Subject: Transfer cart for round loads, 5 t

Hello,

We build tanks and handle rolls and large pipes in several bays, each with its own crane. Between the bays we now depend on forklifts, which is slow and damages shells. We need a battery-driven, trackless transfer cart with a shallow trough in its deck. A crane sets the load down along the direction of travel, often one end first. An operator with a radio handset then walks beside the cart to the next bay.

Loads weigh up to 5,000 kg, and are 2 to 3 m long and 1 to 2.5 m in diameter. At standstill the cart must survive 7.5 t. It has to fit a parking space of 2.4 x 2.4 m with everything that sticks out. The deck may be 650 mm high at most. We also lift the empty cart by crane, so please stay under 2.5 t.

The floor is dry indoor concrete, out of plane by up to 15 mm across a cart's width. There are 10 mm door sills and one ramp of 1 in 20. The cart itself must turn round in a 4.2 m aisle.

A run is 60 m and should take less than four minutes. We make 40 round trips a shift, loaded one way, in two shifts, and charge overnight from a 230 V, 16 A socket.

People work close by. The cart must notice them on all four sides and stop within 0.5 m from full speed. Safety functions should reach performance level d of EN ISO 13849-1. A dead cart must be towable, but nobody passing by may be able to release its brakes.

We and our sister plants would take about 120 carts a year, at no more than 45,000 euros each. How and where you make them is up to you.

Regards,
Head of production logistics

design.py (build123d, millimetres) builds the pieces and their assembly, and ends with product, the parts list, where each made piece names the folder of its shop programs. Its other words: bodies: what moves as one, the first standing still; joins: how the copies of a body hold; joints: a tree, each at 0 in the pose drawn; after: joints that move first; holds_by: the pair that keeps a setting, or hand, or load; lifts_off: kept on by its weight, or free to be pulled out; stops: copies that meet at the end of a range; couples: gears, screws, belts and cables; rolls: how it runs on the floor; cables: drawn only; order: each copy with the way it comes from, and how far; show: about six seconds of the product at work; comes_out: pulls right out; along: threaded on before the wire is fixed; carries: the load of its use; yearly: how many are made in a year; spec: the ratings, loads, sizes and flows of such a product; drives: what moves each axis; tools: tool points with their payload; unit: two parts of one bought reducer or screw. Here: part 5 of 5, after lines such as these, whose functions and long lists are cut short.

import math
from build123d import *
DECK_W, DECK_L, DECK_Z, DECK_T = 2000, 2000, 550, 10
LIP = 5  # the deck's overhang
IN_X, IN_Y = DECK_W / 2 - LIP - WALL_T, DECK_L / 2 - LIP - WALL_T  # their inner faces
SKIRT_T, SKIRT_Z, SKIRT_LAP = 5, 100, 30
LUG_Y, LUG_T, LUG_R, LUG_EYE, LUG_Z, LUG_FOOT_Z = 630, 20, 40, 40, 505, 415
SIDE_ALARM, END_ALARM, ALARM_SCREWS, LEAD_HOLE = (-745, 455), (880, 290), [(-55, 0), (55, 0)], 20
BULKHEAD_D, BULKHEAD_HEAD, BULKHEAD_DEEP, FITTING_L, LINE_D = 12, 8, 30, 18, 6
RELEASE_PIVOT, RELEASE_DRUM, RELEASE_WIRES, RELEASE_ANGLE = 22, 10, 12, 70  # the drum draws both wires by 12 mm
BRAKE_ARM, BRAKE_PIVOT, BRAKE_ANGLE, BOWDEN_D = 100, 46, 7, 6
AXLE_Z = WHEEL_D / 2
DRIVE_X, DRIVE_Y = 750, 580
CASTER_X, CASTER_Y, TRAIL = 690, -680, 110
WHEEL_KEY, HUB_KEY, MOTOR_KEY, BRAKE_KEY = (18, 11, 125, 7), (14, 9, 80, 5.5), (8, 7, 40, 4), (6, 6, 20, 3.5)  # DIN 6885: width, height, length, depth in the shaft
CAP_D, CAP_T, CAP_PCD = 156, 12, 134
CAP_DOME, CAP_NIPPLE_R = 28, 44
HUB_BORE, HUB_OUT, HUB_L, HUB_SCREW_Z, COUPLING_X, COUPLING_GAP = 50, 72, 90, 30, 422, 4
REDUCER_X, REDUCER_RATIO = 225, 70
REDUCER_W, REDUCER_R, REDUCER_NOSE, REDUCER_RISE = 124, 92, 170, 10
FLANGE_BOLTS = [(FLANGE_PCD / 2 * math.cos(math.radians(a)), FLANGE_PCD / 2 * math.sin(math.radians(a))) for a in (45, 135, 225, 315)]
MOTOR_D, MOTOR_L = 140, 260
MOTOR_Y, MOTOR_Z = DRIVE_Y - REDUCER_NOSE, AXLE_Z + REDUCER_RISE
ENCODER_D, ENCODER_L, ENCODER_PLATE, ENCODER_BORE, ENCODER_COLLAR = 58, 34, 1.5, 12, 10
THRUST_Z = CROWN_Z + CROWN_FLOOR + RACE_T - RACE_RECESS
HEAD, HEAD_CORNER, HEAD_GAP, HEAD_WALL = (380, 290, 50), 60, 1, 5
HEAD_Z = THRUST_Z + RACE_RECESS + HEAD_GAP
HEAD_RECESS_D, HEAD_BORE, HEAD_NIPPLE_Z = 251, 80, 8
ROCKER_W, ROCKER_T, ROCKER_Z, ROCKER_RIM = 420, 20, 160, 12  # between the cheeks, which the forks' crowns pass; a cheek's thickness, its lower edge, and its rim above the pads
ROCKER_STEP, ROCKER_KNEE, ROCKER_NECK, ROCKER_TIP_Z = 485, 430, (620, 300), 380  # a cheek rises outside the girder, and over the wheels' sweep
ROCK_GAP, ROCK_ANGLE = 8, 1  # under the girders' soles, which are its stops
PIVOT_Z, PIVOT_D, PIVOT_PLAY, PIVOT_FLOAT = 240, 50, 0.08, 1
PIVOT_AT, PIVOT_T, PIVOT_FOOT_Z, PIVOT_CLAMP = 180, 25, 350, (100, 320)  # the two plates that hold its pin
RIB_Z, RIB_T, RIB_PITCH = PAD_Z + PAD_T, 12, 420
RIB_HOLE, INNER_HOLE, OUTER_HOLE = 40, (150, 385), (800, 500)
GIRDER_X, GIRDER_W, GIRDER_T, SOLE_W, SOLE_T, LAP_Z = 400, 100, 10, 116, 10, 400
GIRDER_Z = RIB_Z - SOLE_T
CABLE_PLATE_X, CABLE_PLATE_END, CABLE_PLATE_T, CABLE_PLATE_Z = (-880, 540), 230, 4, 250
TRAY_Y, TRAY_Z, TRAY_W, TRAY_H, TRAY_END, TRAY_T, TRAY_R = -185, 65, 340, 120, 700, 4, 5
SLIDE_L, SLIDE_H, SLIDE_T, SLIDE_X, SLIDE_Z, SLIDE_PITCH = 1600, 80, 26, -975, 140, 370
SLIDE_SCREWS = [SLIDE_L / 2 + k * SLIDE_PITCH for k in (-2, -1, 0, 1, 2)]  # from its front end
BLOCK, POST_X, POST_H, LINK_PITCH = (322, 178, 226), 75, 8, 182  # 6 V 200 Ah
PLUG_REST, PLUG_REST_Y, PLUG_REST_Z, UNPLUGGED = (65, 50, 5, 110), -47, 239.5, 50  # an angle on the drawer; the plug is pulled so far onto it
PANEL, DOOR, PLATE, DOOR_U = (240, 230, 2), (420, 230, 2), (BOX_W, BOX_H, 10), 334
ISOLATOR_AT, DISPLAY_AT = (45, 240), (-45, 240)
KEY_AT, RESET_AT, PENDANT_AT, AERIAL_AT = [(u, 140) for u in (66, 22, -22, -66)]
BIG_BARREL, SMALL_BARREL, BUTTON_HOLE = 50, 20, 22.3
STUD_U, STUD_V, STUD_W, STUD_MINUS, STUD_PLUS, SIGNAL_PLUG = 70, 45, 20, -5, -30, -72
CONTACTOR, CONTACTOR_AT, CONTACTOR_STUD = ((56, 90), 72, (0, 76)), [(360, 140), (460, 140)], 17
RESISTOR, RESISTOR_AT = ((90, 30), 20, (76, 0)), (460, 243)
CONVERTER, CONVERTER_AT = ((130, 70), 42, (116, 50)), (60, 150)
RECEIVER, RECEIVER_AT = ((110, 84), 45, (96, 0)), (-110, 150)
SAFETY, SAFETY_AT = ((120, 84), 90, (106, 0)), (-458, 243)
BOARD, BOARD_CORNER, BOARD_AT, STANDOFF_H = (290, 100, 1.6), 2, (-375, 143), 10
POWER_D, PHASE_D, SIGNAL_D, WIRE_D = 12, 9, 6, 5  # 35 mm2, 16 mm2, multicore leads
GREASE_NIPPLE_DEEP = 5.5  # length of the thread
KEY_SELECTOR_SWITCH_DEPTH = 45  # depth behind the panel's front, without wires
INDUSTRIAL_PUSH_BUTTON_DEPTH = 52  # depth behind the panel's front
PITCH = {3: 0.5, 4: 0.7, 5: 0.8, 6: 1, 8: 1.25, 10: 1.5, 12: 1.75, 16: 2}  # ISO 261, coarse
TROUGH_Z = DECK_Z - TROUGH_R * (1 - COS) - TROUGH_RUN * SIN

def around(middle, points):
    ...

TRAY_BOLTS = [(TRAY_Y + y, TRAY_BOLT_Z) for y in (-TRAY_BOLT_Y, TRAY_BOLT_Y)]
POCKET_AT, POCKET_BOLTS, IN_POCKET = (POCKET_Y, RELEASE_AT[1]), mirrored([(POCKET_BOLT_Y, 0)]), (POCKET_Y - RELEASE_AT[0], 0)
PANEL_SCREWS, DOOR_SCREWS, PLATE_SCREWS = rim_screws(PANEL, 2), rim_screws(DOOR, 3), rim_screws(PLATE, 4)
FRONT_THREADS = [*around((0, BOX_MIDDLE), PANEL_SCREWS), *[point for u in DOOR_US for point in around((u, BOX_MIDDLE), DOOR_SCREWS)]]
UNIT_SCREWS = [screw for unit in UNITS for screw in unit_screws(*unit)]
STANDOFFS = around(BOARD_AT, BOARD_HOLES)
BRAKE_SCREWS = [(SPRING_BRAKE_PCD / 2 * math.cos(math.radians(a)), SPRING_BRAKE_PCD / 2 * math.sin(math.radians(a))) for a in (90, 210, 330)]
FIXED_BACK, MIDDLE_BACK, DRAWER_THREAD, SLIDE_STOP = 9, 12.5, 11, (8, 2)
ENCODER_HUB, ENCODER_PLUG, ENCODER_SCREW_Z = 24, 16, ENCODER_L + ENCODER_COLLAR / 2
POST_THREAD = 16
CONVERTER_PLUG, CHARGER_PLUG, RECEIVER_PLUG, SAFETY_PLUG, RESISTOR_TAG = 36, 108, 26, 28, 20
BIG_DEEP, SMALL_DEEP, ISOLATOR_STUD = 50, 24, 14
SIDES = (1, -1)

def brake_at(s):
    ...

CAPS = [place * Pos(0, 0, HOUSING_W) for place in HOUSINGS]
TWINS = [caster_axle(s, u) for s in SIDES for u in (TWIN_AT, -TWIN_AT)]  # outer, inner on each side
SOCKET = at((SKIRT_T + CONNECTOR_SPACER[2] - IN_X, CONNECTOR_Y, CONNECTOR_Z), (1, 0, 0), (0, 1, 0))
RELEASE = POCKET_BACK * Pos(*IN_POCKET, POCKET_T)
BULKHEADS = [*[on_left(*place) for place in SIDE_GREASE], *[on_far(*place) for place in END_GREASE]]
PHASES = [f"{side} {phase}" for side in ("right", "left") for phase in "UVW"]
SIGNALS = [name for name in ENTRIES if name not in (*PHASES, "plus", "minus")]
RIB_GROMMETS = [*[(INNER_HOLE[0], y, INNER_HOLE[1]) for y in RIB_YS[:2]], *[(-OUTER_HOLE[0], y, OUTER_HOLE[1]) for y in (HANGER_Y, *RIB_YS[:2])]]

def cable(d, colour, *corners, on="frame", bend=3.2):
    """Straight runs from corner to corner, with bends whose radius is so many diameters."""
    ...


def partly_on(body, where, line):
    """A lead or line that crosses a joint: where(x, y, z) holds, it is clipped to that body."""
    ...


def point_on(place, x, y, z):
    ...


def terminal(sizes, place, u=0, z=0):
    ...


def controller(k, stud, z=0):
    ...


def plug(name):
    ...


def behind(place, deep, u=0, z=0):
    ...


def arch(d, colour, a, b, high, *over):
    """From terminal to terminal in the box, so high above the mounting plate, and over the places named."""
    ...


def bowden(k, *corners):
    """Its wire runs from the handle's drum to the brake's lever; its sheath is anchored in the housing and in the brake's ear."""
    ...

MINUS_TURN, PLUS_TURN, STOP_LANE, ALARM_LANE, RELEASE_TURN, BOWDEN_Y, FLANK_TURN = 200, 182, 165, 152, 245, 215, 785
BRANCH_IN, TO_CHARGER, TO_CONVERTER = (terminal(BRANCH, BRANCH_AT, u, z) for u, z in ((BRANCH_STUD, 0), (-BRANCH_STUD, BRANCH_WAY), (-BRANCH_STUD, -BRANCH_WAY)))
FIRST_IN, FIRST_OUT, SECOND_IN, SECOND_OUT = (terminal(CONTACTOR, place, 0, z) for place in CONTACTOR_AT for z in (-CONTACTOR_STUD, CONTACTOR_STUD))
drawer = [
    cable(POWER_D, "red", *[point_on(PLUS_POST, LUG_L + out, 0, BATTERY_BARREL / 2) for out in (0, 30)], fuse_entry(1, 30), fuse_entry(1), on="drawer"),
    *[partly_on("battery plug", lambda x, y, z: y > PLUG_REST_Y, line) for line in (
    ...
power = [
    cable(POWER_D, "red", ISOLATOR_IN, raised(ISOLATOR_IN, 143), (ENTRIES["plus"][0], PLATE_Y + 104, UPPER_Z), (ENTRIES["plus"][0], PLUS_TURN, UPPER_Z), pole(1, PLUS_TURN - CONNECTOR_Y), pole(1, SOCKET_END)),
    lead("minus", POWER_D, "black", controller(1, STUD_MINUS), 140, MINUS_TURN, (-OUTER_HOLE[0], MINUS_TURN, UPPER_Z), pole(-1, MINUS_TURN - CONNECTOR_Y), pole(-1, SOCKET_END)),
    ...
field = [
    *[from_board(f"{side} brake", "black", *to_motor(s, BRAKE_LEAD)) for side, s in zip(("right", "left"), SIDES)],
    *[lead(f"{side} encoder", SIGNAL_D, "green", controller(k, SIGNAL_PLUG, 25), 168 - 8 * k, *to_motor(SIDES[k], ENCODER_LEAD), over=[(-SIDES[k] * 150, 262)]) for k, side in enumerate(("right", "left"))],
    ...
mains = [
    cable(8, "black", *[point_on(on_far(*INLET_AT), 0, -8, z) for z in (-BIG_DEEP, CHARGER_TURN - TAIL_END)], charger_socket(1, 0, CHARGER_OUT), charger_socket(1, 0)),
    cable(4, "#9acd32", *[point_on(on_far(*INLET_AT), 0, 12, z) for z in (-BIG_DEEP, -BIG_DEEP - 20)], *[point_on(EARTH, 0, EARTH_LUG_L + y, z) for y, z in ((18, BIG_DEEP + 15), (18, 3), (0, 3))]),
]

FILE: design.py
inside_box = [
    arch(WIRE_D, "red", TO_CONVERTER, terminal(CONVERTER, CONVERTER_AT, CONVERTER_PLUG, -12), 76),
    arch(WIRE_D, "black", controller(1, STUD_MINUS), terminal(CONVERTER, CONVERTER_AT, CONVERTER_PLUG, 12), 98),
    arch(WIRE_D, "grey", terminal(CONVERTER, CONVERTER_AT, -CONVERTER_PLUG), plug("supply"), 80, (RECEIVER_AT[0], 105)),
    *[arch(WIRE_D, "red", terminal(RESISTOR, RESISTOR_AT, u), stud, 106) for u, stud in ((RESISTOR_TAG, SECOND_IN), (-RESISTOR_TAG, SECOND_OUT))],
    arch(WIRE_D, "grey", behind(DISPLAY_AT, BIG_DEEP), terminal(CONVERTER, CONVERTER_AT, CONVERTER_PLUG), 132),
    arch(WIRE_D, "grey", behind(KEY_AT, KEY_SELECTOR_SWITCH_DEPTH, 0, -15), plug("key"), 140, (0, 100)),
    arch(WIRE_D, "grey", behind(RESET_AT, INDUSTRIAL_PUSH_BUTTON_DEPTH, 0, -14), plug("reset"), 148),
    *[arch(WIRE_D, colour, behind(place, SMALL_DEEP), terminal(RECEIVER, RECEIVER_AT, RECEIVER_PLUG, z), high) for colour, place, z, high in (("grey", PENDANT_AT, -20, 160), ("black", AERIAL_AT, 25, 130))],
    *[arch(WIRE_D, "grey", plug(f"{name} contactor"), terminal(CONTACTOR, place, -18), high, (u, 92), (place[0] - 60, 92)) for name, place, high, u in zip(("first", "second"), CONTACTOR_AT, (106, 112), (-290, -320))],
    *[arch(WIRE_D, "yellow", plug(f"safety {name}"), terminal(SAFETY, SAFETY_AT, u, z), high) for name, u, z, high in (("in", -15, -SAFETY_PLUG, 140), ("out", 15, SAFETY_PLUG, 146))],
    *[arch(WIRE_D, "green", controller(k, SIGNAL_PLUG, 12), terminal(SAFETY, SAFETY_AT, u, z), high, *over) for k, u, z, high, over in ((0, 25, -SAFETY_PLUG, 126, []), (1, -15, SAFETY_PLUG, 182, [(150, 195), (-150, 195)]))],
    arch(WIRE_D, "grey", plug("receiver"), terminal(RECEIVER, RECEIVER_AT, -RECEIVER_PLUG, -20), 120),
    arch(WIRE_D, "grey", plug("right controller"), controller(0, SIGNAL_PLUG), 154), arch(WIRE_D, "grey", plug("left controller"), controller(1, SIGNAL_PLUG), 168, (150, 190)),
    *[arch(WIRE_D, "violet", terminal(RECEIVER, RECEIVER_AT, -RECEIVER_PLUG, 20 - 20 * k), controller(k, SIGNAL_PLUG, -25), high, *over) for k, high, over in ((0, 134, []), (1, 122, [(0, 185), (300, 185)]))],
]
release = [bowden(0, (-GIRDER_X - 100, BOWDEN_Y - 20, CABLE_PLATE_Z - 6), (0, BOWDEN_Y, CABLE_PLATE_Z - 6)), bowden(1)]
HEAD_LINE_Y, HEAD_LINE_Z = CASTER_Y + HEAD[1] / 2 + FITTING_L, HEAD_Z + HEAD_NIPPLE_Z
CHEEK_LANE, LEFT_LANE, UNDER_GIRDER = CASTER_Y + ROCKER_W / 2 - LINE_D, HEAD_LINE_Y + 22, GIRDER_Z - 25
ALONG_CHEEK = [(x, CHEEK_LANE, z) for x, z in ((CASTER_X, HEAD_LINE_Z), (ROCKER_STEP + 70, HEAD_LINE_Z), (ROCKER_STEP, UNDER_GIRDER), (-ROCKER_STEP, UNDER_GIRDER), (-ROCKER_STEP - 70, HEAD_LINE_Z - 15), (-CASTER_X - 120, HEAD_LINE_Z - 15))]
grease = [  # 6 mm polyamide tube; the swivels' lines are free from the left swivel to the skirt, and so follow the rocker
    *[partly_on("rocker", lambda x, y, z: x > -CASTER_X - 50, cable(LINE_D, "white", (s * CASTER_X, HEAD_LINE_Y, HEAD_LINE_Z), *corners, *[point_on(bulkhead, 0, 0, z) for z in (-60, -BULKHEAD_DEEP)]))
      for s, bulkhead, corners in zip(SIDES, BULKHEADS, (ALONG_CHEEK, [(-CASTER_X - u, LEFT_LANE, HEAD_LINE_Z) for u in (0, 120)]))],
    *[cable(LINE_D, "white", *[point_on(cap, -CAP_NIPPLE_R, y, CAP_T + FITTING_L + out) for y, out in ((0, 0), (0, 25), (s * 60, 25))], *[point_on(bulkhead, 0, 0, z) for z in (-160, -BULKHEAD_DEEP)]) for s, cap, bulkhead in zip(SIDES, CAPS[1::2], BULKHEADS[2:])],
]


# ================================================================ product
def c(name, *numbers):
    return [f"{name}-{k}" for k in numbers or (1,)]


def some(name, count, first=1):
    return c(name, *range(first, first + count))


def share(name, count, k):
    """The copies of side k (1 right, 2 left), where each side has count of them."""
    return some(name, count, count * (k - 1) + 1)


def joined(kind, these, those):
    return [[a, b, kind] for a in these for b in those]


def put(copies, way=None, travel=0):
    return {"put": copies, "from": list(way), "travel": travel} if way else {"put": copies}


def made(material, finish, *names):
    return {name: {"folder": name.lower().replace(" ", "_"), "material": material, "finish": finish} for name in names}


def bought(what, *parts):
    """parts: name, material, finish, grams and threads of each piece of the unit."""
    return {name: {"bought": what, "material": material, "finish": finish, "grams": grams, **({"threads": threads} if threads else {})} for name, material, finish, grams, *threads in parts}


def thread(male, d, start, end, place=(0, 0), pitch=None):
    return {"male": male, "d": d, "pitch": pitch or PITCH[d], "from": [*place, start], "to": [*place, end]}


def set_screw_thread(d, outside, bore, z):
    return {"male": False, "d": d, "pitch": PITCH[d], "from": [-outside / 2, 0, z], "to": [-bore / 2, 0, z]}


def flanged(name, d, length, grams):
    return bought(f"hex flange bolt M{d} x {length}, class 8.8, zinc plated, DIN 6921", (name, "steel, class 8.8", "zinc steel", grams, thread(True, d, -2 * PITCH[d], -length)))


def key_of(name, key):
    return bought("parallel key DIN6885 A {} x {} x {}, steel C45".format(*key), (name, "steel C45", "bright steel", round(key[0] * key[1] * key[2] * 0.0075)))


def barrel(d, deep):
    return thread(True, d, 0, -deep, pitch=1.5)


X, Y, Z = (1, 0, 0), (0, 1, 0), (0, 0, 1)
LEFT, NEAR, BELOW = (-1, 0, 0), (0, -1, 0), (0, 0, -1)
YELLOW, GREY, LIGHT, RINGS = "#f8c400 paint", "#454846 paint", "light grey paint", "bearing steel 100Cr6"
NAMES = {1: "right", 2: "left"}
SKIRTS = {1: c("Right skirt"), 2: c("Left skirt")}
SOLES, INNER_WEBS, OUTER_WEBS, RAILS = some("Girder sole", 2), some("Inner web", 2), some("Outer web", 2), some("Tray rail", 2)
RIBS, END_PLATES, BANDS, DECK = some("Rib", 4), c("Near plate") + c("Far plate"), c("Side band") + c("Left band"), some("Deck half", 2)
TWIN_NAMES = {1: "right outer", 2: "right inner", 3: "left outer", 4: "left inner"}
BOOTS = some("Link cover", 6) + c("Bridge cover") + some("Terminal boot", 2)
GROMMETS = some("Power grommet", 2) + some("Phase grommet", len(PHASES)) + some("Signal grommet", len(SIGNALS))
CHEEKS, TIES, PIVOT_PLATES, FLANGES = some("Rocker cheek", 2), some("Rocker tie", 2), some("Pivot plate", 2), some("Rib flange", 2)
UNLOCKED, UNBOLTED = ({f"{end} {what} bolt": -17 * 360 for end in ("near", "far")} for what in ("tray", "cover"))
UNCOVERED = 160


def side_joins(k):
    """MAG fillet welds, and the fits of one side's drive and caster."""
    shaft, rotor, kingpin, band = c("Drive shaft", k), c("Motor rotor", k), c("Kingpin", k), [BANDS[k - 1]]
    webs = c("Inner web", k) + c("Outer web", k)
    return [
        *joined("weld", c("Drive pad"), webs + share("Stiffener", 2, k) + c("Guard post", k)), *joined("weld", share("Stiffener", 2, k), RIBS[2:]),
        *joined("weld", c("Caster pad", k), CHEEKS), *joined("weld", c("Rocker tie", k), CHEEKS + c("Sensor shelf")), *joined("press", c("Rocker boss", k), c("Rocker bush", k)),
        *joined("weld", PIVOT_PLATES, c("Inner web", k) + c("Deck half", k)), *joined("clamp", c("Pivot cap", k), c("Rocker pin")),
        *joined("weld", c("Guard half", 2 * k - 1), share("Guard nut", 4, k)), *joined("glue", c("Clamp pad", k), c("Clamp bar", k)), *joined("glue", c("Door gasket", k), c("Box door", k)),
        *joined("weld", c("Girder sole", k), webs + RAILS + FLANGES + c("Drive pad")), *joined("weld", share("Lifting lug", 2, k), band + c("Deck half", k)),
        *joined("weld", c("Deck half", k), RIBS + END_PLATES + webs + band),
        *joined("weld", SKIRTS[k], band + RIBS[:3] + c("Near skirt") + c("Skirt tail", k) + c("Weld nut", k)), *joined("weld", c("Skirt tail", k), band + c("Far skirt")),
        *joined("press", c("Inspection cover", k), share("Cover pin", 2, k)), *joined("glue", [END_PLATES[k - 1]], share("Reflector", 2, k)),
        *joined("press", c("Drive core", k), c("Tread band", k)),
        *joined("press", shaft, c("Drive core", k) + share("Roller bearing inner ring", 2, k) + c("Coupling hub", 2 * k - 1)), *joined("snap", c("Circlip", k), shaft),
        *[[f"Bearing housing-{n}", f"{name}-{n}", "press"] for n in (2 * k - 1, 2 * k) for name in ("Wheel seal", "Foot pin")], *joined("press", c("Open cap", k), c("Shaft seal", k)),
        *joined("press", c("Reducer output", k), c("Coupling hub", 2 * k)), *joined("press", c("Drive pad"), share("Reducer pin", 2, k)), *joined("press", rotor, c("Brake disc", k)),
        *joined("weld", c("Fork crown", k), share("Fork leg", 2, k)),
        *joined("press", c("Race plate", k), c("Thrust housing washer", k)), *joined("press", kingpin, c("Taper bearing cone", k)), *joined("press", c("Swivel head", k), c("Taper bearing cup", k)),
        *[join for n in (2 * k - 1, 2 * k) for join in joined("press", c("Caster core", n), c("Caster band", n) + share("Ball bearing outer ring", 2, n))],
    ]


def side_bodies(k):
    side = NAMES[k]
    return {
        f"{side} wheel": [*(f"{name}-{k}" for name in ("Drive shaft", "Drive core", "Tread band", "Tread", "Wheel key", "Seal sleeve", "Circlip", "End washer", "End bolt", "Coupling sleeve", "Reducer output")),
                          *share("Roller bearing inner ring", 2, k), *share("Coupling hub", 2, k), *share("Hub key", 2, k), *share("Hub screw", 2, k)],
        f"{side} rotor": [f"{name}-{k}" for name in ("Motor rotor", "Motor key", "Reducer input", "Brake key", "Brake disc", "Encoder hub", "Encoder screw")],
        f"{side} brake lever": c("Brake lever", k),
        f"{side} fork": [*(f"{name}-{k}" for name in ("Fork crown", "Race plate", "Kingpin", "Kingpin shim", "Thrust housing washer", "Thrust balls", "Taper bearing cone", "Caster axle")),
                         *c("End washer", k + 2, k + 4, k + 6, k + 8), *c("End bolt", k + 2, k + 4, k + 6, k + 8), *share("Fork leg", 2, k), *share("Middle spacer", 2, k), *share("Side spacer", 3, k), *share("Ball bearing inner ring", 4, k)],
        **{f"{TWIN_NAMES[n]} caster wheel": [*c("Caster core", n), *c("Caster band", n), *c("Caster tread", n), *share("Ball bearing outer ring", 2, n)] for n in (2 * k - 1, 2 * k)},
    }


def side_joints(k):
    side, s = NAMES[k], SIDES[k - 1]
    return [
        {"name": f"{side} drive", "type": "hinge", "on": "frame", "moves": f"{side} wheel", "at": [s * DRIVE_X, DRIVE_Y, AXLE_Z], "axis": X},
        {"name": f"{side} motor", "type": "hinge", "on": "frame", "moves": f"{side} rotor", "at": [s * REDUCER_X, MOTOR_Y, MOTOR_Z], "axis": Y},
        {"name": f"{side} brake release", "type": "hinge", "on": "frame", "moves": f"{side} brake lever", "at": point_on(brake_at(s), 0, 0, BRAKE_PIVOT), "axis": BELOW, "range": [0, BRAKE_ANGLE]},
        {"name": f"{side} swivel", "type": "hinge", "on": "rocker", "moves": f"{side} fork", "at": [s * CASTER_X, CASTER_Y, THRUST_Z], "axis": Z},
        *[{"name": f"{TWIN_NAMES[n]} caster", "type": "hinge", "on": f"{side} fork", "moves": f"{TWIN_NAMES[n]} caster wheel", "at": point_on(TWINS[n - 1], 0, 0, 0), "axis": X} for n in (2 * k - 1, 2 * k)],
    ]


def side_order(k):
    """Wheel set, gear motor, caster and cover of one side: each is built on the bench, then goes in from below, the cover from outside."""
    side, s, outer, inner = NAMES[k], SIDES[k - 1], 2 * k - 1, 2 * k
    out, inward = (s, 0, 0), (-s, 0, 0)

    def bearing(kind, n):
        return c(f"{kind} bearing outer ring", n) + c(f"{kind} bearing inner ring", n)

    return [
        {"group": f"{side} tyred wheel", "steps": [put(c("Drive core", k)), put(c("Tread band", k) + c("Tread", k), out, 160)]},
        *[{"group": f"housing {n}", "steps": [put(c("Bearing housing", n)), put(c("Foot pin", n), Z, 30), put(c("Wheel seal", n), way, 70)]} for n, way in ((outer, out), (inner, inward))],
        {"group": f"{side} open cap", "steps": [put(c("Open cap", k)), put(c("Shaft seal", k), out, 40), put(c("Line fitting", k), inward, 20)]},
        {"group": f"{side} wheel set", "steps": [
            put(c("Drive shaft", k)), put(c("Wheel key", k), Z, 30), put([f"@{side} tyred wheel"], out, 220), put(c("Seal sleeve", k), out, 70),
            put([f"@housing {outer}"], out, 60), put(bearing("Roller", outer), out, 60), put(c("End washer", k), out, 30), put(c("End bolt", k), out, 50),
            put(c("Blind cap", k), out, 40), put(share("Cap screw", 4, outer), out, 40), put(c("Grease nipple", k), out, 20),
            put([f"@housing {inner}"], inward, 260), put(bearing("Roller", inner), inward, 240), put(c("Circlip", k), inward, 210),
            put([f"@{side} open cap"], inward, 210), put(share("Cap screw", 4, inner), inward, 40),
            put(c("Hub key", outer), Z, 30), put(c("Coupling hub", outer), inward, 100), put(c("Hub screw", outer), BELOW, 20), put(c("Coupling sleeve", k), inward, 90)]},
        {"group": f"{side} upper guard", "steps": [put(c("Guard half", outer)), put(share("Guard nut", 4, k), Z, 20)]},
        put([f"@{side} upper guard"], BELOW, 180), put(share("Sole screw", 2, k), BELOW, 80),
        put([f"@{side} wheel set"], BELOW, 340), put(share("Foot bolt", 4, k), BELOW, 60),
        {"group": f"{side} motor", "steps": [
            put(c("Motor stator", k) + c("Motor rotor", k)), put(c("Motor key", k) + c("Brake key", k), BELOW, 20),
            put([f"Brake {part}-{k}" for part in ("body", "plate", "disc", "leads", "lever")], NEAR, 100),
            put(c("Encoder body", k) + c("Encoder hub", k), NEAR, 50), put(share("Brake screw", 3, k), NEAR, 80), put(c("Encoder screw", k), X, 20)]},
        {"group": f"{side} gear motor", "steps": [
            put([f"Reducer {part}-{k}" for part in ("case", "output", "input", "cap")]), put(c("Hub key", inner), Z, 30), put(c("Coupling hub", inner), out, 100), put(c("Hub screw", inner), BELOW, 20),
            put([f"@{side} motor"], NEAR, 70), put(share("Motor screw", 4, k), NEAR, 40), put(share("Reducer shim", 2, k), Z, 20)]},
        {"put": [f"@{side} gear motor"], "path": [[-s * 85, 0, 0], [0, 0, -320]]}, put(share("Reducer pin", 2, k), BELOW, 60), put(share("Reducer screw", 4, k), BELOW, 300),
        put(c("Guard half", inner), BELOW, 100), put(share("Guard bolt", 4, k), BELOW, 30),
        *[{"group": f"caster wheel {n}", "steps": [
            put(c("Caster core", n)), put(c("Caster band", n) + c("Caster tread", n), out, 90), put(bearing("Ball", 2 * n), inward, 30), put(c("Middle spacer", n), out, 70), put(bearing("Ball", 2 * n - 1), out, 30)]} for n in (outer, inner)],
        {"group": f"{side} swivel head", "steps": [put(c("Swivel head", k)), put(c("Line fitting", k + 2), Y, 20)]},
        {"group": f"{side} caster", "steps": [
            put(c("Fork crown", k)), put(share("Fork leg", 2, k), BELOW, 30), put(c("Race plate", k), Z, 30), put(c("Kingpin", k), Z, 50), put(c("End washer", k + 8), BELOW, 20), put(c("End bolt", k + 8), BELOW, 50),
            put([f"Thrust {part}-{k}" for part in ("housing washer", "balls", "shaft washer")], Z, 70), put([f"@{side} swivel head"], Z, 70),
            put(c("Taper bearing cup", k) + c("Taper bearing cone", k), Z, 40), put(c("Kingpin shim", k), Z, 20), put(c("End washer", k + 2), Z, 20), put(c("End bolt", k + 2), Z, 50),
            put(c("Swivel cap", k), Z, 40),
            put([f"@caster wheel {outer}", f"@caster wheel {inner}"], BELOW, 220), put(share("Side spacer", 3, k), BELOW, 200), put(c("Caster axle", k), inward, 240),
            put(c("End washer", k + 4), out, 20), put(c("End bolt", k + 4), out, 50), put(c("End washer", k + 6), inward, 20), put(c("End bolt", k + 6), inward, 50)]},
        put([f"@{side} caster"], BELOW, 450), put(share("Head bolt", 4, k), BELOW, 90),
        {"group": f"{side} cover", "steps": [put(c("Inspection cover", k)), put(share("Cover pin", 2, k), inward, 20)]},
        put([f"@{side} cover"], out, 20), put(c("Knob washer", k), out, 20), put(c("Cover knob", k), out, 40),
    ]


def stop_button(k, front, *back):
    """back: the way of nut and contacts, from their place outward."""
    return [put(c("Stop button body", k) + c("Stop button head", k), front, 30), *[{"put": c(f"Stop button {part}", k), "path": back} for part in ("nut", "contacts")]]


def on_wall(front, back, unit, pair, bulkheads=()):
    """A unit on two through screws, and the grease nipples of the same wall."""
    return [put(unit, front, 90), put(share("Through screw", 2, pair), front, 30), put(share("Through nut", 2, pair), back, 130 if bulkheads else 20),
            *([put(c("Grease bulkhead", *bulkheads), front, 40), put(c("Bulkhead nut", *bulkheads), back, 130), put(c("Grease nipple", *[n + 2 for n in bulkheads]), front, 20)] if bulkheads else [])]


product = {
    "name": "Trackless electric transfer cart, 5 t",
    "yearly": 120,
    "pieces": {
        **made("mild steel S235", YELLOW, "Near plate", "Far plate", "Stop plate", "Rib flange", "Centre beam", "Near beam", "End beam", "Stiffener", "Guard post", "Tray rail", "Lead hanger", "Cable plate"),
        **made("structural steel S355", YELLOW, "Deck half", "Side band", "Left band", "Girder sole", "Inner web", "Outer web", "Rib", "Lifting lug", "Tow eye", "Drive pad", "Pivot plate"),
        **made("mild steel S235", GREY, "Right skirt", "Left skirt", "Skirt tail", "Near skirt", "Far skirt", "Inspection cover", "Battery tray", "Tray front", "Plug rest", "Clamp bar",
               "Release pocket", "Release cover", "Corner shelf", "Sensor shelf", "Rocker tie"),
        **made("structural steel S355", GREY, "Fork crown", "Fork leg", "Race plate", "Swivel head", "Rocker cheek", "Caster pad"),
        **made("structural steel S355", "bright steel", "Kingpin"),
        **made("structural steel S355", "blackened steel", "Pivot cap"),
        **made("cast steel", GREY, "Drive core", "Caster core"),
        **made("ductile iron", GREY, "Bearing housing"),
        **made("alloy steel 42CrMo4", "ground steel", "Drive shaft"),
        **made("steel C45", "blackened steel", "Cover knob", "Seal sleeve", "End washer", "Open cap", "Blind cap", "Caster axle", "Rocker pin", "Rocker boss"),
        **made("steel C45", "zinc steel", "Side spacer", "Middle spacer", "Swivel cap"),
        **made("copper", "tin", "Battery link", "Bridge link"),
        **made("steel DC01", LIGHT, "Box tub", "Box lid", "Box door", "Control panel"),
        **made("steel DC01", GREY, "Guard half"),
        **made("stainless steel 304", "stainless steel", "Reducer shim", "Slide shim"),
        **made("mild steel S235", LIGHT, "Box front", "Box back"),
        **made("aluminium 5052-H32", "aluminium", "Mounting plate"),
        **made("FR4", "green plastic", "Relay board"),
        **bought("self-adhesive reflector 150 x 50, red", ("Reflector", "acrylic", "#c0100e plastic", 45)),
        **bought("spherical roller bearing 22212, 60 x 110 x 28", ("Roller bearing outer ring", RINGS, "ground steel", 420), ("Roller bearing inner ring", RINGS, "ground steel", 730)),
        **bought("sealed ball bearing 6210-2RS, 50 x 90 x 20", ("Ball bearing outer ring", RINGS, "ground steel", 305), ("Ball bearing inner ring", RINGS, "ground steel", 155)),
        **bought("taper roller bearing 30210, 50 x 90 x 21.75", ("Taper bearing cup", RINGS, "ground steel", 178), ("Taper bearing cone", RINGS, "ground steel", 362)),
        **bought("thrust ball bearing 51140, 200 x 250 x 37", ("Thrust housing washer", RINGS, "ground steel", 1400), ("Thrust balls", RINGS, "bright steel", 900), ("Thrust shaft washer", RINGS, "ground steel", 1450)),
        **bought("flanged bush 50 x 60 x 35, flange 75 x 5, high-strength bronze with graphite plugs", ("Rocker bush", "bronze", "bronze", 300)),
        **bought("press-on tyre 300 x 150, bore 249.9, cast polyurethane 95 Shore A on a steel band, 3800 kg", ("Tread band", "mild steel S235", "bright steel", 4700), ("Tread", "polyurethane", "#d9731a plastic", 3200)),
        **bought("press-on tyre 300 x 80, bore 249.9, crowned, cast polyurethane 95 Shore A on a steel band, 1800 kg", ("Caster band", "mild steel S235", "bright steel", 2500), ("Caster tread", "polyurethane", "#d9731a plastic", 1650)),
        **bought("rotary shaft seal 70 x 90 x 10, type A, nbr", ("Wheel seal", "rubber NBR", "black rubber", 55)),
        **bought("rotary shaft seal 55 x 72 x 8, type A, nbr", ("Shaft seal", "rubber NBR", "black rubber", 30)),
        **bought("shaft circlip DIN 471 60 x 2, groove 57 x 2.15", ("Circlip", "spring steel", "blackened spring steel", 13)),
        **bought("grease nipple M8x1, DIN 71412 A, straight", ("Grease nipple", "zinc steel", "zinc steel", 4.4, thread(True, 8, -GREASE_NIPPLE_DEEP, 0, pitch=1))),
        **bought("straight compression fitting M8x1 for 6 mm grease line", ("Line fitting", "zinc steel", "zinc steel", 14, thread(True, 8, -GREASE_NIPPLE_DEEP, 0, pitch=1))),
        **bought("bulkhead connector M12x1.5 for 6 mm grease line, port M8x1, with nut",
                 ("Grease bulkhead", "zinc steel", "zinc steel", 34, barrel(BULKHEAD_D, BULKHEAD_DEEP), thread(False, 8, BULKHEAD_HEAD, 0, pitch=1)), ("Bulkhead nut", "zinc steel", "zinc steel", 5, thread(False, BULKHEAD_D, 0, 5, pitch=1.5))),
        **bought("pull dowel ISO 8735 12 x 55, with M6 thread", ("Reducer pin", "hardened steel", "ground steel", 46)),
        **key_of("Wheel key", WHEEL_KEY), **key_of("Hub key", HUB_KEY), **key_of("Motor key", MOTOR_KEY), **key_of("Brake key", BRAKE_KEY),
        **bought("crowned gear coupling, long steel sleeve, bores 50, 1400 N m, 0.75 degrees a mesh", ("Coupling hub", "steel C45", "blackened steel", 1600, set_screw_thread(8, HUB_OUT, HUB_BORE, HUB_SCREW_Z)), ("Coupling sleeve", "steel C45", "blackened steel", 4100)),
        **bought("helical-bevel reducer 70:1, 820 N m, 1400 N m peak, filled with oil, foot mounted, output 50, input IEC FF165",
                 ("Reducer case", "cast iron", "#3b5b7a paint", 31000, *[{"male": False, "d": 10, "pitch": PITCH[10], "from": [x, -REDUCER_NOSE, REDUCER_RISE + z], "to": [x, 18 - REDUCER_NOSE, REDUCER_RISE + z]} for x, z in FLANGE_BOLTS]),
                 ("Reducer output", "case-hardening steel 16MnCr5", "bright steel", 9000), ("Reducer input", "case-hardening steel 16MnCr5", "bright steel", 1200), ("Reducer cap", "mild steel S235", "black paint", 60)),
        **bought("brushless DC motor 48 V 1.75 kW 1500 rpm, 11 N m, 22 N m peak, flange IEC FF165, second shaft end, power plug",
                 ("Motor stator", "aluminium housing, wound steel core", "black paint", 16500, *[thread(False, 6, -MOTOR_L, 16 - MOTOR_L, (x, -y)) for x, y in BRAKE_SCREWS]), ("Motor rotor", "steel with magnets", "bright steel", 7000)),
        **bought("spring-applied brake 16 N m, 24 V 30 W, bore 20, with flange and hand release for a Bowden cable", ("Brake body", "mild steel S235", "zinc steel", 2650), ("Brake plate", "mild steel S235", "nitrided grey steel", 626),
                 ("Brake disc", "steel hub, aluminium disc with linings", "black linings", 255), ("Brake leads", "copper wire in silicone", "red silicone", 0.4), ("Brake lever", "mild steel S235", "zinc steel", 130)),
        **bought("latching brake release lever for two Bowden cables, 12 mm stroke, with 2 NC switch", ("Release housing", "zinc", "black paint", 620), ("Release handle", "steel with plastic grip", "red plastic", 230)),
        **bought("hollow-shaft safety encoder 58 mm, PL d, bore 12, 1024 sine and cosine periods with commutation tracks, 5 V", ("Encoder body", "aluminium", "aluminium", 330), ("Encoder hub", "stainless steel 304", "bright steel", 110, set_screw_thread(4, ENCODER_HUB, ENCODER_BORE, ENCODER_SCREW_Z))),
        **bought("heavy telescopic slide 80 x 26 x 1600, cold-drawn steel, full extension, with end stops, 400 kg a pair", ("Slide fixed rail", "steel C45", "zinc steel", 11000, *[thread(False, 8, 0, FIXED_BACK, (x, 0)) for x in SLIDE_SCREWS]),
                 ("Slide middle rail", "steel C45", "zinc steel", 5200), ("Slide drawer rail", "steel C45", "zinc steel", 6900, *[thread(False, 8, SLIDE_T, SLIDE_T - DRAWER_THREAD, (x, 0)) for x in SLIDE_SCREWS])),
        **bought("lead-acid battery block 6 V 200 Ah, AGM, M8 terminals", ("Battery block", "ABS case, lead plates", "#3f8f4a plastic", 30000, *[thread(False, 8, BLOCK[2] + POST_H, BLOCK[2] + POST_H - POST_THREAD, (x, 0)) for x in (-POST_X, POST_X)])),
        **bought("covered fuse block with class T fuse 200 A, 160 V DC, breaks 20 kA", ("Battery fuse", "PA6-GF30 V0", "black plastic", 480)),
        **bought("battery connector SB175, 2 poles, 175 A, keyed for 48 V, one half with handle", ("Battery socket", "PC", "blue plastic", 150), ("Battery plug", "PC", "blue plastic", 190)),
        **bought("self-adhesive foam strip 40 x 10, 720 long", ("Clamp pad", "foam", "black foam", 40)),
        **{name: piece for name, what, grams in (("Link cover", "battery link of 182 centres", 55), ("Bridge cover", "battery link of 244 centres", 70), ("Terminal boot", "battery post", 12))
           for piece in bought(f"push-on insulating cover for a {what}", (name, "TPE", "black rubber", grams)).values()},
        **{name: piece for name, size, grams in (("Panel gasket", PANEL, 8), ("Door gasket", DOOR, 11), ("Plate gasket", PLATE, 24))
           for piece in bought("self-adhesive closed-cell EPDM foam gasket {} x {}, 20 x 3".format(*size), (name, "foam", "black foam", grams)).values()},
        **bought("spacer sleeve 12 x 6.4 x 28, aluminium", ("Socket spacer", "aluminium", "aluminium", 6.1)),

        **bought("shim ring 17 x 24 x 1, steel, DIN 988", ("Kingpin shim", "steel", "bright steel", 2)),  # a pack of thinner ones, drawn as one
        **bought("tube cable lug 35 mm2, M8", ("Battery lug", "copper", "tin", 25)),
        **bought("ring terminal 2.5 mm2, M5", ("Earth lug", "copper", "tin", 2)),
        **bought("toothed lock washer DIN 6797 A 5.3", ("Lock washer", "spring steel", "zinc steel", 0.2)),
        **bought("brushless motor controller 48 V, 50 A rated, 120 A peak, 24 V logic supply, two safe torque off inputs, ready contact, CAN, brake output, encoder feed-through, undervoltage cut-off", ("Motor controller", "aluminium", "black paint", 1500)),
        **bought("safety controller 24 V 6 W, PL e: two-channel stop input, three scanner ports, two encoder inputs for safe speed and direction, monitored reset, contactor feedback, five force-guided outputs 6 A",
                 ("Safety controller", "PC-ABS V0", "yellow plastic", 640)),
        **bought("precharge resistor 47 ohm 50 W in an aluminium housing", ("Precharge resistor", "aluminium", "aluminium", 60)),
        **bought("DC contactor 48 V 200 A, coil 24 V 12 W, with mirror contact", ("Main contactor", "PA6-GF30 V0", "black plastic", 650)),
        **bought("fuse holder with class T fuse 150 A, 160 V DC, breaks 20 kA", ("Main fuse", "PA6-GF30 V0", "black plastic", 260)),
        **bought("two-way fuse block with feed stud, fuses 10 x 38 of 32 A and 10 A, 250 V DC, breaks 20 kA", ("Branch fuses", "PA6-GF30 V0", "grey plastic", 170)),
        **bought("DC converter 48 V to 24 V 10 A, fused input", ("Converter", "aluminium", "aluminium", 550)),
        **bought("battery charger 230 V to 48 V 25 A, IP65, fused, with drive interlock contact", ("Charger", "aluminium", "aluminium", 3900)),
        **bought("industrial radio receiver 24 V, with two-channel stop output, CAN and pendant input", ("Radio receiver", "PC-ABS V0", "orange plastic", 420)),
        **bought("safety laser scanner 24 V 5 W, PL d, 275 degrees, warning and protective field to 3 m, two-channel output, four field sets chosen by two complementary input pairs", ("Obstacle scanner", "aluminium", "black paint", 1100)),
        **bought("low sounder with flashing beacon 24 V 4 W, IP65", ("Alarm", "PC", "orange plastic", 260)),
        **bought("battery isolator switch 48 V 250 A, panel mount M50", ("Isolator", "PA6-GF30 V0", "red plastic", 300, barrel(BIG_BARREL, 20))),
        **bought("battery charge display 48 V, panel mount M50", ("Charge display", "ABS", "black plastic", 80, barrel(BIG_BARREL, 20))),
        **bought("charging inlet 230 V 16 A with earth, cap and sealed back, panel mount M50", ("Charging inlet", "PA6 V0", "blue plastic", 110, barrel(BIG_BARREL, 20))),
        **bought("pendant socket 12 poles with cap, panel mount M20", ("Pendant socket", "zinc", "nickel", 45, barrel(SMALL_BARREL, 14))),
        **bought("stub aerial 433 MHz, panel mount M20", ("Aerial", "ABS", "black plastic", 40, barrel(SMALL_BARREL, 14))),
        **bought("hex lock nut M50x1.5, 60 across flats, 6 high", ("Large panel nut", "PA6", "grey plastic", 9, thread(False, BIG_BARREL, 0, 6, pitch=1.5))),
        **bought("hex lock nut M20x1.5, 24 across flats, 3 high", ("Small panel nut", "brass", "nickel", 5, thread(False, SMALL_BARREL, 0, 3, pitch=1.5))),
        **bought("emergency stop button 22 mm, 40 mm head, twist release, 2 NC", ("Stop button body", "pa6", "black plastic", 14, thread(True, 22, -13, -0.5, pitch=1.5)), ("Stop button head", "pa6", "red plastic", 14),
                 ("Stop button nut", "pa6", "grey plastic", 4, thread(False, 22, -8, -2, pitch=1.5)), ("Stop button contacts", "pa6", "grey plastic", 28)),
        **bought("panel key switch 22 mm, 2 positions, maintained, 1 NO", ("Key switch head", "pa6", "black plastic", 12, thread(True, 22, -2, -16, pitch=1.5)), ("Key switch lock", "zinc alloy", "chrome", 24),
                 ("Key switch nut", "pa6", "grey plastic", 2.5, thread(False, 22, -2, -7, pitch=1.5)), ("Key switch contacts", "pa6", "grey plastic", 20)),
        **bought("industrial push button 22 mm, momentary, flush, 1 NO, lit 24 V", ("Reset barrel", "pa66", "black plastic", 12, thread(True, 22, -1, -14, pitch=1.5)), ("Reset button", "pc", "green plastic", 2.5),
                 ("Reset nut", "pa66", "grey plastic", 3, thread(False, 22, -2, -7, pitch=1.5)), ("Reset contacts", "pa66", "grey plastic", 30)),
        **bought("split cable entry frame 300 x 64, IP54, with 24 slit grommets 21 x 21 that grip their leads", ("Entry plate", "PA6-GF30 V0", "black plastic", 110),
                 *[(f"{name} grommet", "rubber", "grey rubber", 4) for name in ("Power", "Phase", "Signal")]),
        **{name: piece for name, d, wall, grams in (("Grommet", RIB_HOLE, RIB_T, 10), ("Pivot grommet", RIB_HOLE, PIVOT_T, 17), ("Corner grommet", LEAD_HOLE, SKIRT_T, 2))
           for piece in bought(f"rubber grommet for a {d} mm hole, {d} x {0.8 * d:g}, {wall} mm panel", (name, "rubber", "black rubber", grams)).values()},
        **bought("male-female hexagon standoff M3 x 10 + 6, 5.5 across flats, brass", ("Standoff", "brass", "brass", 2.23, thread(True, 3, -0.75, -6), thread(False, 3, STANDOFF_H, STANDOFF_H - 6))),
        **bought("hexagon weld nut DIN 929 M8", *[(name, "mild steel S235", "bright steel", 6, thread(False, 8, 0, 6.5)) for name in ("Weld nut", "Guard nut")]),
        # End bolts take 140 N m, the other M16 screws 190, the pivot screws 80 and the post bolts, whose flanges are serrated, 10. Screws that carry no current go in with medium thread locker, which also seals those of the box.
        **flanged("End bolt", 16, 45, 120), **flanged("Foot bolt", 16, 50, 127), **flanged("Head bolt", 16, 80, 174), **flanged("Tray bolt", 8, 20, 18), **flanged("Cover bolt", 8, 20, 18), **flanged("Box bolt", 10, 20, 27), **flanged("Post bolt", 8, 16, 16), **flanged("Guard bolt", 8, 12, 14),
        **{name: {"bought": size} for name, size in {
            "Cover pin": "ISO2338 6x12", "Foot pin": "ISO2338 12x30", "Hub screw": "ISO4026 M8x10", "Encoder screw": "ISO4026 M4x6", "Earth nut": "ISO4032 M5", "Cap screw": "ISO4762 M8x25", "Motor screw": "ISO4762 M10x25", "Brake screw": "ISO4762 M6x70", "Clamp rod": "ROD M10x270", "Clamp nut": "ISO7040 M10",
            "Knob washer": "DIN137 M8", "Reducer screw": "ISO4762 M16x50", "Sole screw": "ISO7380 M8x12", "Socket screw": "ISO4762 M6x70", "Socket nut": "ISO7040 M6", "Fuse screw": "ISO4762 M5x10", "Plug stop": "ISO4762 M5x8", "Pivot screw": "ISO4762 M12x70", "Boss screw": "ISO4762 M10x25", "Earth bolt": "ISO4762 M5x16",
            "Plate screw": "ISO4762 M5x20", "Unit screw": "ISO4762 M5x12", "Charger screw": "ISO4762 M5x10", "Board screw": "ISO4762 M3x6", "Entry screw": "ISO4762 M5x16", "Panel screw": "ISO7380 M5x12", "Sensor screw": "ISO4762 M6x16",
            "Rail screw": "ISO7380 M8x20", "Slide screw": "ISO7380 M8x12", "Through screw": "ISO4762 M6x25", "Through nut": "ISO7040 M6"}.items()},
    },
    # Balls, rollers and cages go with one ring of their bearing, and the reducers' stages with their two shafts
    "bodies": {
        "frame": SOLES, **side_bodies(1), **side_bodies(2), "key": c("Key switch lock"), "release handle": c("Release handle"),
        "release cover": c("Release cover"), "near cover bolt": c("Cover bolt", 1), "far cover bolt": c("Cover bolt", 2),
        "rocker": [*CHEEKS, *TIES, *c("Sensor shelf"), *c("Obstacle scanner"), *some("Sensor screw", 4), *some("Head bolt", 8), *some("Boss screw", 8), *c("Line fitting", 3, 4),
                   *(copy for name in ("Caster pad", "Rocker boss", "Rocker bush", "Swivel head", "Swivel cap", "Thrust shaft washer", "Taper bearing cup") for copy in some(name, 2))],
        "near rail": c("Slide middle rail", 1), "far rail": c("Slide middle rail", 2), "battery plug": c("Battery plug"), "near tray bolt": c("Tray bolt", 1), "far tray bolt": c("Tray bolt", 2),
        "drawer": [*BOOTS, *(copy for name, count in {
            "Battery tray": 1, "Tray front": 1, "Slide drawer rail": 2, "Slide screw": 10, "Battery block": 8, "Clamp pad": 2, "Clamp bar": 2, "Clamp rod": 4, "Clamp nut": 8, "Battery link": 6, "Bridge link": 1,
            "Battery fuse": 1, "Fuse screw": 2, "Battery lug": 2, "Post bolt": 16, "Plug rest": 1, "Plug stop": 1}.items() for copy in some(name, count))],
    },
    "joins": [
        *joined("weld", INNER_WEBS + OUTER_WEBS, RIBS + END_PLATES[:1] + c("Far skirt")), *joined("weld", SOLES, END_PLATES[:1]),
        *[[*pair, "weld"] for pair in (*zip(FLANGES, RIBS), *zip(RAILS, FLANGES))], *[[f"Centre beam-{k}", f"Rib-{k + n}", "weld"] for k in (1, 2, 3) for n in (0, 1)],
        *joined("weld", c("Near beam"), [RIBS[0], END_PLATES[0], *PIVOT_PLATES]), *joined("weld", c("End beam"), [RIBS[-1], END_PLATES[1]]), *joined("weld", c("Lead hanger"), DECK[1:]),
        *joined("weld", c("Drive pad"), RIBS[2:]), *joined("weld", RAILS[1:], c("Cable plate")), *joined("weld", SKIRTS[2], RAILS + some("Weld nut", 4, 3) + c("Release pocket")),
        *joined("weld", BANDS, RIBS + END_PLATES), *joined("weld", DECK[:1], DECK[1:]), *joined("weld", c("Stop plate", 1), BANDS[1:]), *joined("weld", c("Stop plate", 2, 3), END_PLATES[1:]),
        *joined("weld", c("Near skirt"), END_PLATES[:1]), *joined("weld", c("Far skirt"), BANDS), *[join for k in NAMES for join in joined("weld", c("Corner shelf", k), c("Far skirt") + c("Skirt tail", k))], *joined("weld", c("Tow eye"), END_PLATES[:1]),
        *joined("weld", c("Tray front"), c("Battery tray") + c("Plug rest")), *[[*pair, "press"] for pair in zip(BOOTS, some("Battery link", 6) + c("Bridge link") + c("Battery block", 1, 8))],
        *joined("weld", c("Box tub") + c("Box lid"), c("Box front") + c("Box back")), *joined("weld", c("Box tub"), c("Box lid")),
        *joined("glue", c("Panel gasket"), c("Control panel")), *joined("glue", c("Plate gasket"), c("Mounting plate")),
        *joined("press", c("Key switch contacts"), c("Key switch head")),  # the carrier is clamped on the barrel by its own latch
        *side_joins(1), *side_joins(2),
    ],
    # The buttons, the isolator's handle and the brakes' plates move inside their bought units, and are drawn at rest
    "joints": [
        {"name": "rocker", "type": "hinge", "on": "frame", "moves": "rocker", "at": [0, CASTER_Y, PIVOT_Z], "axis": Y, "range": [-ROCK_ANGLE, ROCK_ANGLE]},
        *side_joints(1), *side_joints(2),
        {"name": "key", "type": "hinge", "on": "frame", "moves": "key", "at": behind(KEY_AT, 0), "axis": Y, "range": [-90, 0], "holds_by": c("Key switch lock") + c("Key switch head")},
        *[{"name": name, "type": "screw", "on": "frame", "moves": name, "at": [-IN_X, *bolt], "axis": X, "pitch": PITCH[8], "range": [turn, 0], "comes_out": True}
          for (name, turn), bolt in zip({**UNLOCKED, **UNBOLTED}.items(), TRAY_BOLTS + around(POCKET_AT, POCKET_BOLTS))],
        {"name": "release cover", "type": "slide", "on": "frame", "moves": "release cover", "at": [-IN_X, *POCKET_AT], "axis": LEFT, "range": [0, UNCOVERED], "comes_out": True, "after": UNBOLTED},
        {"name": "release", "type": "hinge", "on": "frame", "moves": "release handle", "at": point_on(RELEASE, 0, 0, RELEASE_PIVOT), "axis": Z, "range": [0, RELEASE_ANGLE], "holds_by": c("Release handle") + c("Release housing"),
         "after": {**UNBOLTED, "release cover": UNCOVERED}},
        {"name": "battery plug", "type": "slide", "on": "drawer", "moves": "battery plug", "at": point_on(SOCKET, 0, 0, 0), "axis": NEAR, "range": [0, UNPLUGGED], "lifts_off": True},
        *[{"name": name, "type": "slide", "on": on, "moves": name, "at": [SLIDE_X, TRAY_Y, SLIDE_Z], "axis": LEFT, "range": [0, SLIDE_L / 2], "after": {**UNLOCKED, "battery plug": UNPLUGGED, **dict.fromkeys(first, SLIDE_L / 2)}}
          for name, on, first in (("near rail", "frame", []), ("far rail", "frame", ["near rail"]), ("drawer", "near rail", ["near rail", "far rail"]))],
    ],
    "stops": [*[{"joint": "rocker", "at": -s * ROCK_ANGLE, "between": [CHEEKS[0], sole]} for s, sole in zip(SIDES, SOLES)], {"joint": "battery plug", "at": UNPLUGGED, "between": c("Battery plug") + c("Plug stop")}],
    "couples": [
        *[{"follows": f"{NAMES[k]} motor", "drive": f"{NAMES[k]} drive", "ratio": SIDES[k - 1] * REDUCER_RATIO, "between": c("Reducer input", k) + c("Reducer output", k), "unit": True} for k in NAMES],
        *[{"follows": f"{NAMES[k]} brake release", "drive": "release", "ratio": BRAKE_ANGLE / RELEASE_ANGLE, "cable": True} for k in NAMES],
    ],
    # 11 N m x 70 x 0.86 at the wheel; 1500 rpm / 70 is 128 degrees a second, or 20 m/min
    "drives": [{"joint": f"{NAMES[k]} drive", "by": c("Motor stator", k) + c("Motor rotor", k), "rated": 660, "peak": 1300, "speed": 128, "brake": True} for k in NAMES],
    "tools": [{"on": DECK[0], "at": [0, 0, TROUGH_Z], "payload_kg": 5000}],
    "carries": [{"on": DECK, "newtons": 49050}],
    # The cart also steers, and turns on the spot, by driving its two wheels unequally; only the straight run is listed
    "rolls": {"along": Y, "wheels": [*[[f"{NAMES[k]} drive", f"Tread-{k}"] for k in NAMES], *[[f"{name} caster", f"Caster tread-{n}"] for n, name in TWIN_NAMES.items()]]},
    # 48 V, 200 Ah: plus post > 200 A battery fuse > battery plug > isolator > 150 A main fuse > first and second contactor > both controllers, and back, on 35 mm2. A dead short draws 3.2 kA; each 48 V fuse breaks 20.
    # Each controller feeds its motor (43 A rated, 90 A peak) on three leads of 16 mm2, and its encoder with 5 V; it passes the encoder's signals on to the safety controller.
    # 48 V branches: a link of 35 mm2 leads from the main fuse to the branch fuses. 10 A guard the 2.5 mm2 to converter and charge display (5.5 A), and 32 A the 6 mm2 to the charger (25 A).
    # 230 V, 6 A, all outside the box: inlet > charger, earthed on the frame.
    # 24 V, 10 A, from the converter to the relay board (7.5 A fuse). Through the safety controller: two contactor coils 0.5 A each, two brakes 1.25 A each and the alarms, which sound while either brake is lifted.
    # Through the key: safety controller, scanners, the controllers' logic and receiver, 1.7 A together. Each has a multicore lead and a keyed plug.
    # Brake and contactor coils are clamped at 47 V, so their current dies quickly; a brake sets in about 0.06 s, or 20 mm at full speed.
    # The receiver takes aerial and pendant, and commands the controllers by CAN; handset and pendant are loose, and left out
    # Stop: three buttons, the brake release's switch and the receiver lie in series on two channels with test pulses. Either channel drops both contactors, both torque-off inputs and the brakes' supply.
    # The reset counts when it is let go, and only if both mirror contacts are closed. It closes the first contactor through the charger's interlock, so the drives have no supply while the mains is plugged in.
    # The controllers charge through 47 ohm (1.1 A), and their ready contacts then close the second.
    # Scanners: one watches the near end, one the far end and the left flank, one the far end and the right flank. Each has its own lead to the safety controller, with a two-channel output and two complementary pairs that choose its fields.
    # None is ever muted. The safety controller chooses the fields by the direction and speed that it measures on both encoders: long ahead, wide on the flanks in a turn, and short behind, so that the cart can creep away.
    # The warning field slows the cart to 6 m/min, and turns are held to 9 degrees a second. The protective field, a pair that disagrees or too high a speed drops torque and brakes on two channels; the field clears by itself after 2 s.
    "cables": [*drawer, *power, *field, *mains, *inside_box, *release, *grease],
    # The frame is turned over once the deck is on, so that the deck's seams are welded through the open underside before soles and drive pad close it.
    # Drilling, blasting and painting it follow the skirts. The box is wired on the bench with its whole harness, which is then laid and plugged. Neither has a step here
    "order": [
        put(RIBS), put(INNER_WEBS + OUTER_WEBS, Z, 140), put(PIVOT_PLATES, Z, 240), put(some("Centre beam", 3) + c("Near beam") + c("End beam"), Z, 60), put(some("Stiffener", 4), Z, 220),
        put(END_PLATES[:1], NEAR, 30), put(c("Tow eye"), NEAR, 30), put(END_PLATES[1:], Y, 30), put(BANDS[:1], X, 30), put(BANDS[1:], LEFT, 30), put(some("Stop plate", 3), Z, 130), put(some("Lifting lug", 4), Z, 140), put(DECK[:1], Z, 120), put(DECK[1:], Z, 120),
        put(c("Lead hanger"), BELOW, 200), put(c("Drive pad"), BELOW, 130), put(SOLES, BELOW, 130), put(FLANGES + some("Guard post", 2), BELOW, 130), put(RAILS, BELOW, 130), put(c("Cable plate"), BELOW, 170),
        {"group": "right skirt", "steps": [put(SKIRTS[1]), put(c("Weld nut", 1), LEFT, 20)]}, {"group": "left skirt", "steps": [put(SKIRTS[2]), put(some("Weld nut", 5, 2) + c("Release pocket"), X, 20)]},
        put(["@right skirt"], BELOW, 320), put(["@left skirt"], BELOW, 320), put(c("Near skirt") + c("Far skirt"), BELOW, 500), put(some("Skirt tail", 2), BELOW, 330), put(some("Corner shelf", 2), BELOW, 150),
        put(some("Grommet", len(RIB_GROMMETS)) + some("Corner grommet", 2), Y, 20), put(c("Pivot grommet"), NEAR, 40),
        *stop_button(1, LEFT, (20, 0, 0)), *[step for k in (2, 3) for step in stop_button(k, Y, (0, -65, 0), (0, 0, -180), (0, -100, 0), (0, 0, -300))],
        *on_wall(LEFT, X, c("Alarm", 1), 1), *on_wall(Y, NEAR, c("Alarm", 2), 2, (3, 4)), *on_wall(LEFT, X, c("Release housing") + c("Release handle"), 3, (1, 2)),
        put(c("Release cover"), LEFT, 20), put(some("Cover bolt", 2), LEFT, 30),
        put(some("Socket screw", 2), LEFT, 80), put(some("Socket spacer", 2), X, 70), {"put": c("Battery socket"), "path": [[40, 0, 0], [0, 0, -300]]}, put(some("Socket nut", 2), X, 20),
        put(c("Charging inlet") + c("Earth bolt"), Y, 60), put(c("Large panel nut", 3) + c("Earth lug"), NEAR, 60), *[{"put": c(name), "path": [[0, -20, 0], [60, 0, 0], [0, 0, -330]]} for name in ("Lock washer", "Earth nut")],
        put(c("Charger"), BELOW, 220), put(some("Charger screw", 4), NEAR, 100),
        *[{"group": f"clamp {k}", "steps": [put(c("Clamp bar", k)), put(c("Clamp pad", k), BELOW, 20)]} for k in (1, 2)],
        {"group": "battery", "steps": [
            put(c("Battery tray")), put(c("Tray front"), LEFT, 20), put(c("Plug rest"), X, 20), put(c("Plug stop"), LEFT, 80), *[put([f"Slide {part} rail-{k}" for part in ("fixed", "middle", "drawer")], way, 80) for k, way in ((1, NEAR), (2, Y))],
            put(share("Slide screw", 5, 1), Y, 20), put(share("Slide screw", 5, 2), NEAR, 20),
            put(c("Battery fuse"), X, 20), put(some("Fuse screw", 2), X, 70),
            put(some("Battery block", 8), Z, 150), put(["@clamp 1", "@clamp 2"], Z, 30), put(some("Clamp rod", 4), BELOW, 270), put(some("Clamp nut", 4), BELOW, 30), put(some("Clamp nut", 4, 5), Z, 30),
            put(some("Battery link", 6) + c("Bridge link") + some("Battery lug", 2), Z, 30), put(some("Post bolt", 16), Z, 30), put(BOOTS, Z, 50)]},
        put(["@battery"], LEFT, 1750), put(some("Slide shim", 10), BELOW, 80), put(share("Slide shim", 5, 3), NEAR, 20), put(share("Slide shim", 5, 4), Y, 20),
        put(share("Rail screw", 5, 1), NEAR, 30), put(share("Rail screw", 5, 2), Y, 30), put(some("Tray bolt", 2), LEFT, 30), {"put": c("Battery plug"), "path": [[0, -UNPLUGGED, 0], [0, 0, 23], [-100, 0, 0]]},
        *[{"group": f"boss {k}", "steps": [put(c("Rocker boss", k)), put(c("Rocker bush", k), way, 40)]} for k, way in ((1, NEAR), (2, Y))],
        {"group": "rocker", "steps": [
            put(CHEEKS[:1]), put(some("Caster pad", 2) + TIES, Y, 20), put(c("Sensor shelf"), BELOW, 50), put(CHEEKS[1:], Y, 20), put(["@boss 1"], NEAR, 30), put(["@boss 2"], Y, 30), put(c("Rocker pin"), NEAR, 500),
            *[step for k, way in ((1, NEAR), (2, Y)) for step in (put(share("Boss screw", 4, k), way, 30), put(c("End washer", k + 10), way, 20), put(c("End bolt", k + 10), way, 50))]]},
        put(["@rocker"], BELOW, 420), put(some("Pivot cap", 2), BELOW, 100), put(some("Pivot screw", 4), BELOW, 80),
        *side_order(1), *side_order(2),
        put(some("Obstacle scanner", 3), BELOW, 170), put(some("Sensor screw", 12), BELOW, 30),
        {"group": "panel", "steps": [
            put(c("Control panel")), put(c("Panel gasket"), NEAR, 20), put(c("Isolator") + c("Charge display") + c("Pendant socket") + c("Aerial"), Y, 80), put(some("Large panel nut", 2) + some("Small panel nut", 2), NEAR, 80),
            put(c("Key switch head") + c("Key switch lock"), Y, 30), put(c("Reset barrel") + c("Reset button"), Y, 30), put(c("Key switch nut") + c("Reset nut"), NEAR, 30), put(c("Key switch contacts") + c("Reset contacts"), NEAR, 20)]},
        {"group": "entry", "steps": [put(c("Entry plate")), *[put([grommet], NEAR, 20) for grommet in GROMMETS]]},
        {"group": "mounting plate", "steps": [
            put(c("Mounting plate")), put(c("Plate gasket"), Y, 20), put(some("Standoff", len(STANDOFFS)), Y, 20), put(c("Relay board"), Y, 20), put(some("Board screw", len(STANDOFFS)), Y, 20),
            put(some("Motor controller", 2) + some("Main contactor", 2) + c("Main fuse") + c("Branch fuses") + c("Precharge resistor") + c("Converter") + c("Radio receiver") + c("Safety controller"), Y, 40),
            put(some("Unit screw", len(UNIT_SCREWS)), Y, 110), put(["@entry"], NEAR, 20), put(some("Entry screw", 4), NEAR, 30)]},
        *[{"group": f"door {k}", "steps": [put(c("Box door", k)), put(c("Door gasket", k), NEAR, 20)]} for k in (1, 2)],
        {"group": "control box", "steps": [
            put(c("Box tub")), put(c("Box front"), Y, 20), put(c("Box back"), NEAR, 20), put(c("Box lid"), Z, 20), put(["@mounting plate"], NEAR, 120), put(some("Plate screw", len(PLATE_SCREWS)), NEAR, 30),
            put(["@panel"], Y, 80), put(["@door 1", "@door 2"], Y, 20), put(some("Panel screw", len(FRONT_THREADS)), Y, 20)]},
        put(["@control box"], Y, 320), put(some("Box bolt", 4), BELOW, 30),
        put(c("Reflector", 1, 2), NEAR, 20), put(c("Reflector", 3, 4), Y, 20),
    ],
    "show": [
        {"move": {"roll": -900}, "seconds": 2.8},
        {"move": {"roll": -550, "right swivel": 180, "left swivel": -180}, "seconds": 1.5},
        {"move": {"roll": 0}, "seconds": 1.7},
    ],
    "spec": {"size": [DECK_W + 2 * (2 * LUG_R - LIP), None, DECK_Z], "grams": 2040000, "volts": 48, "watts": 3500},
}
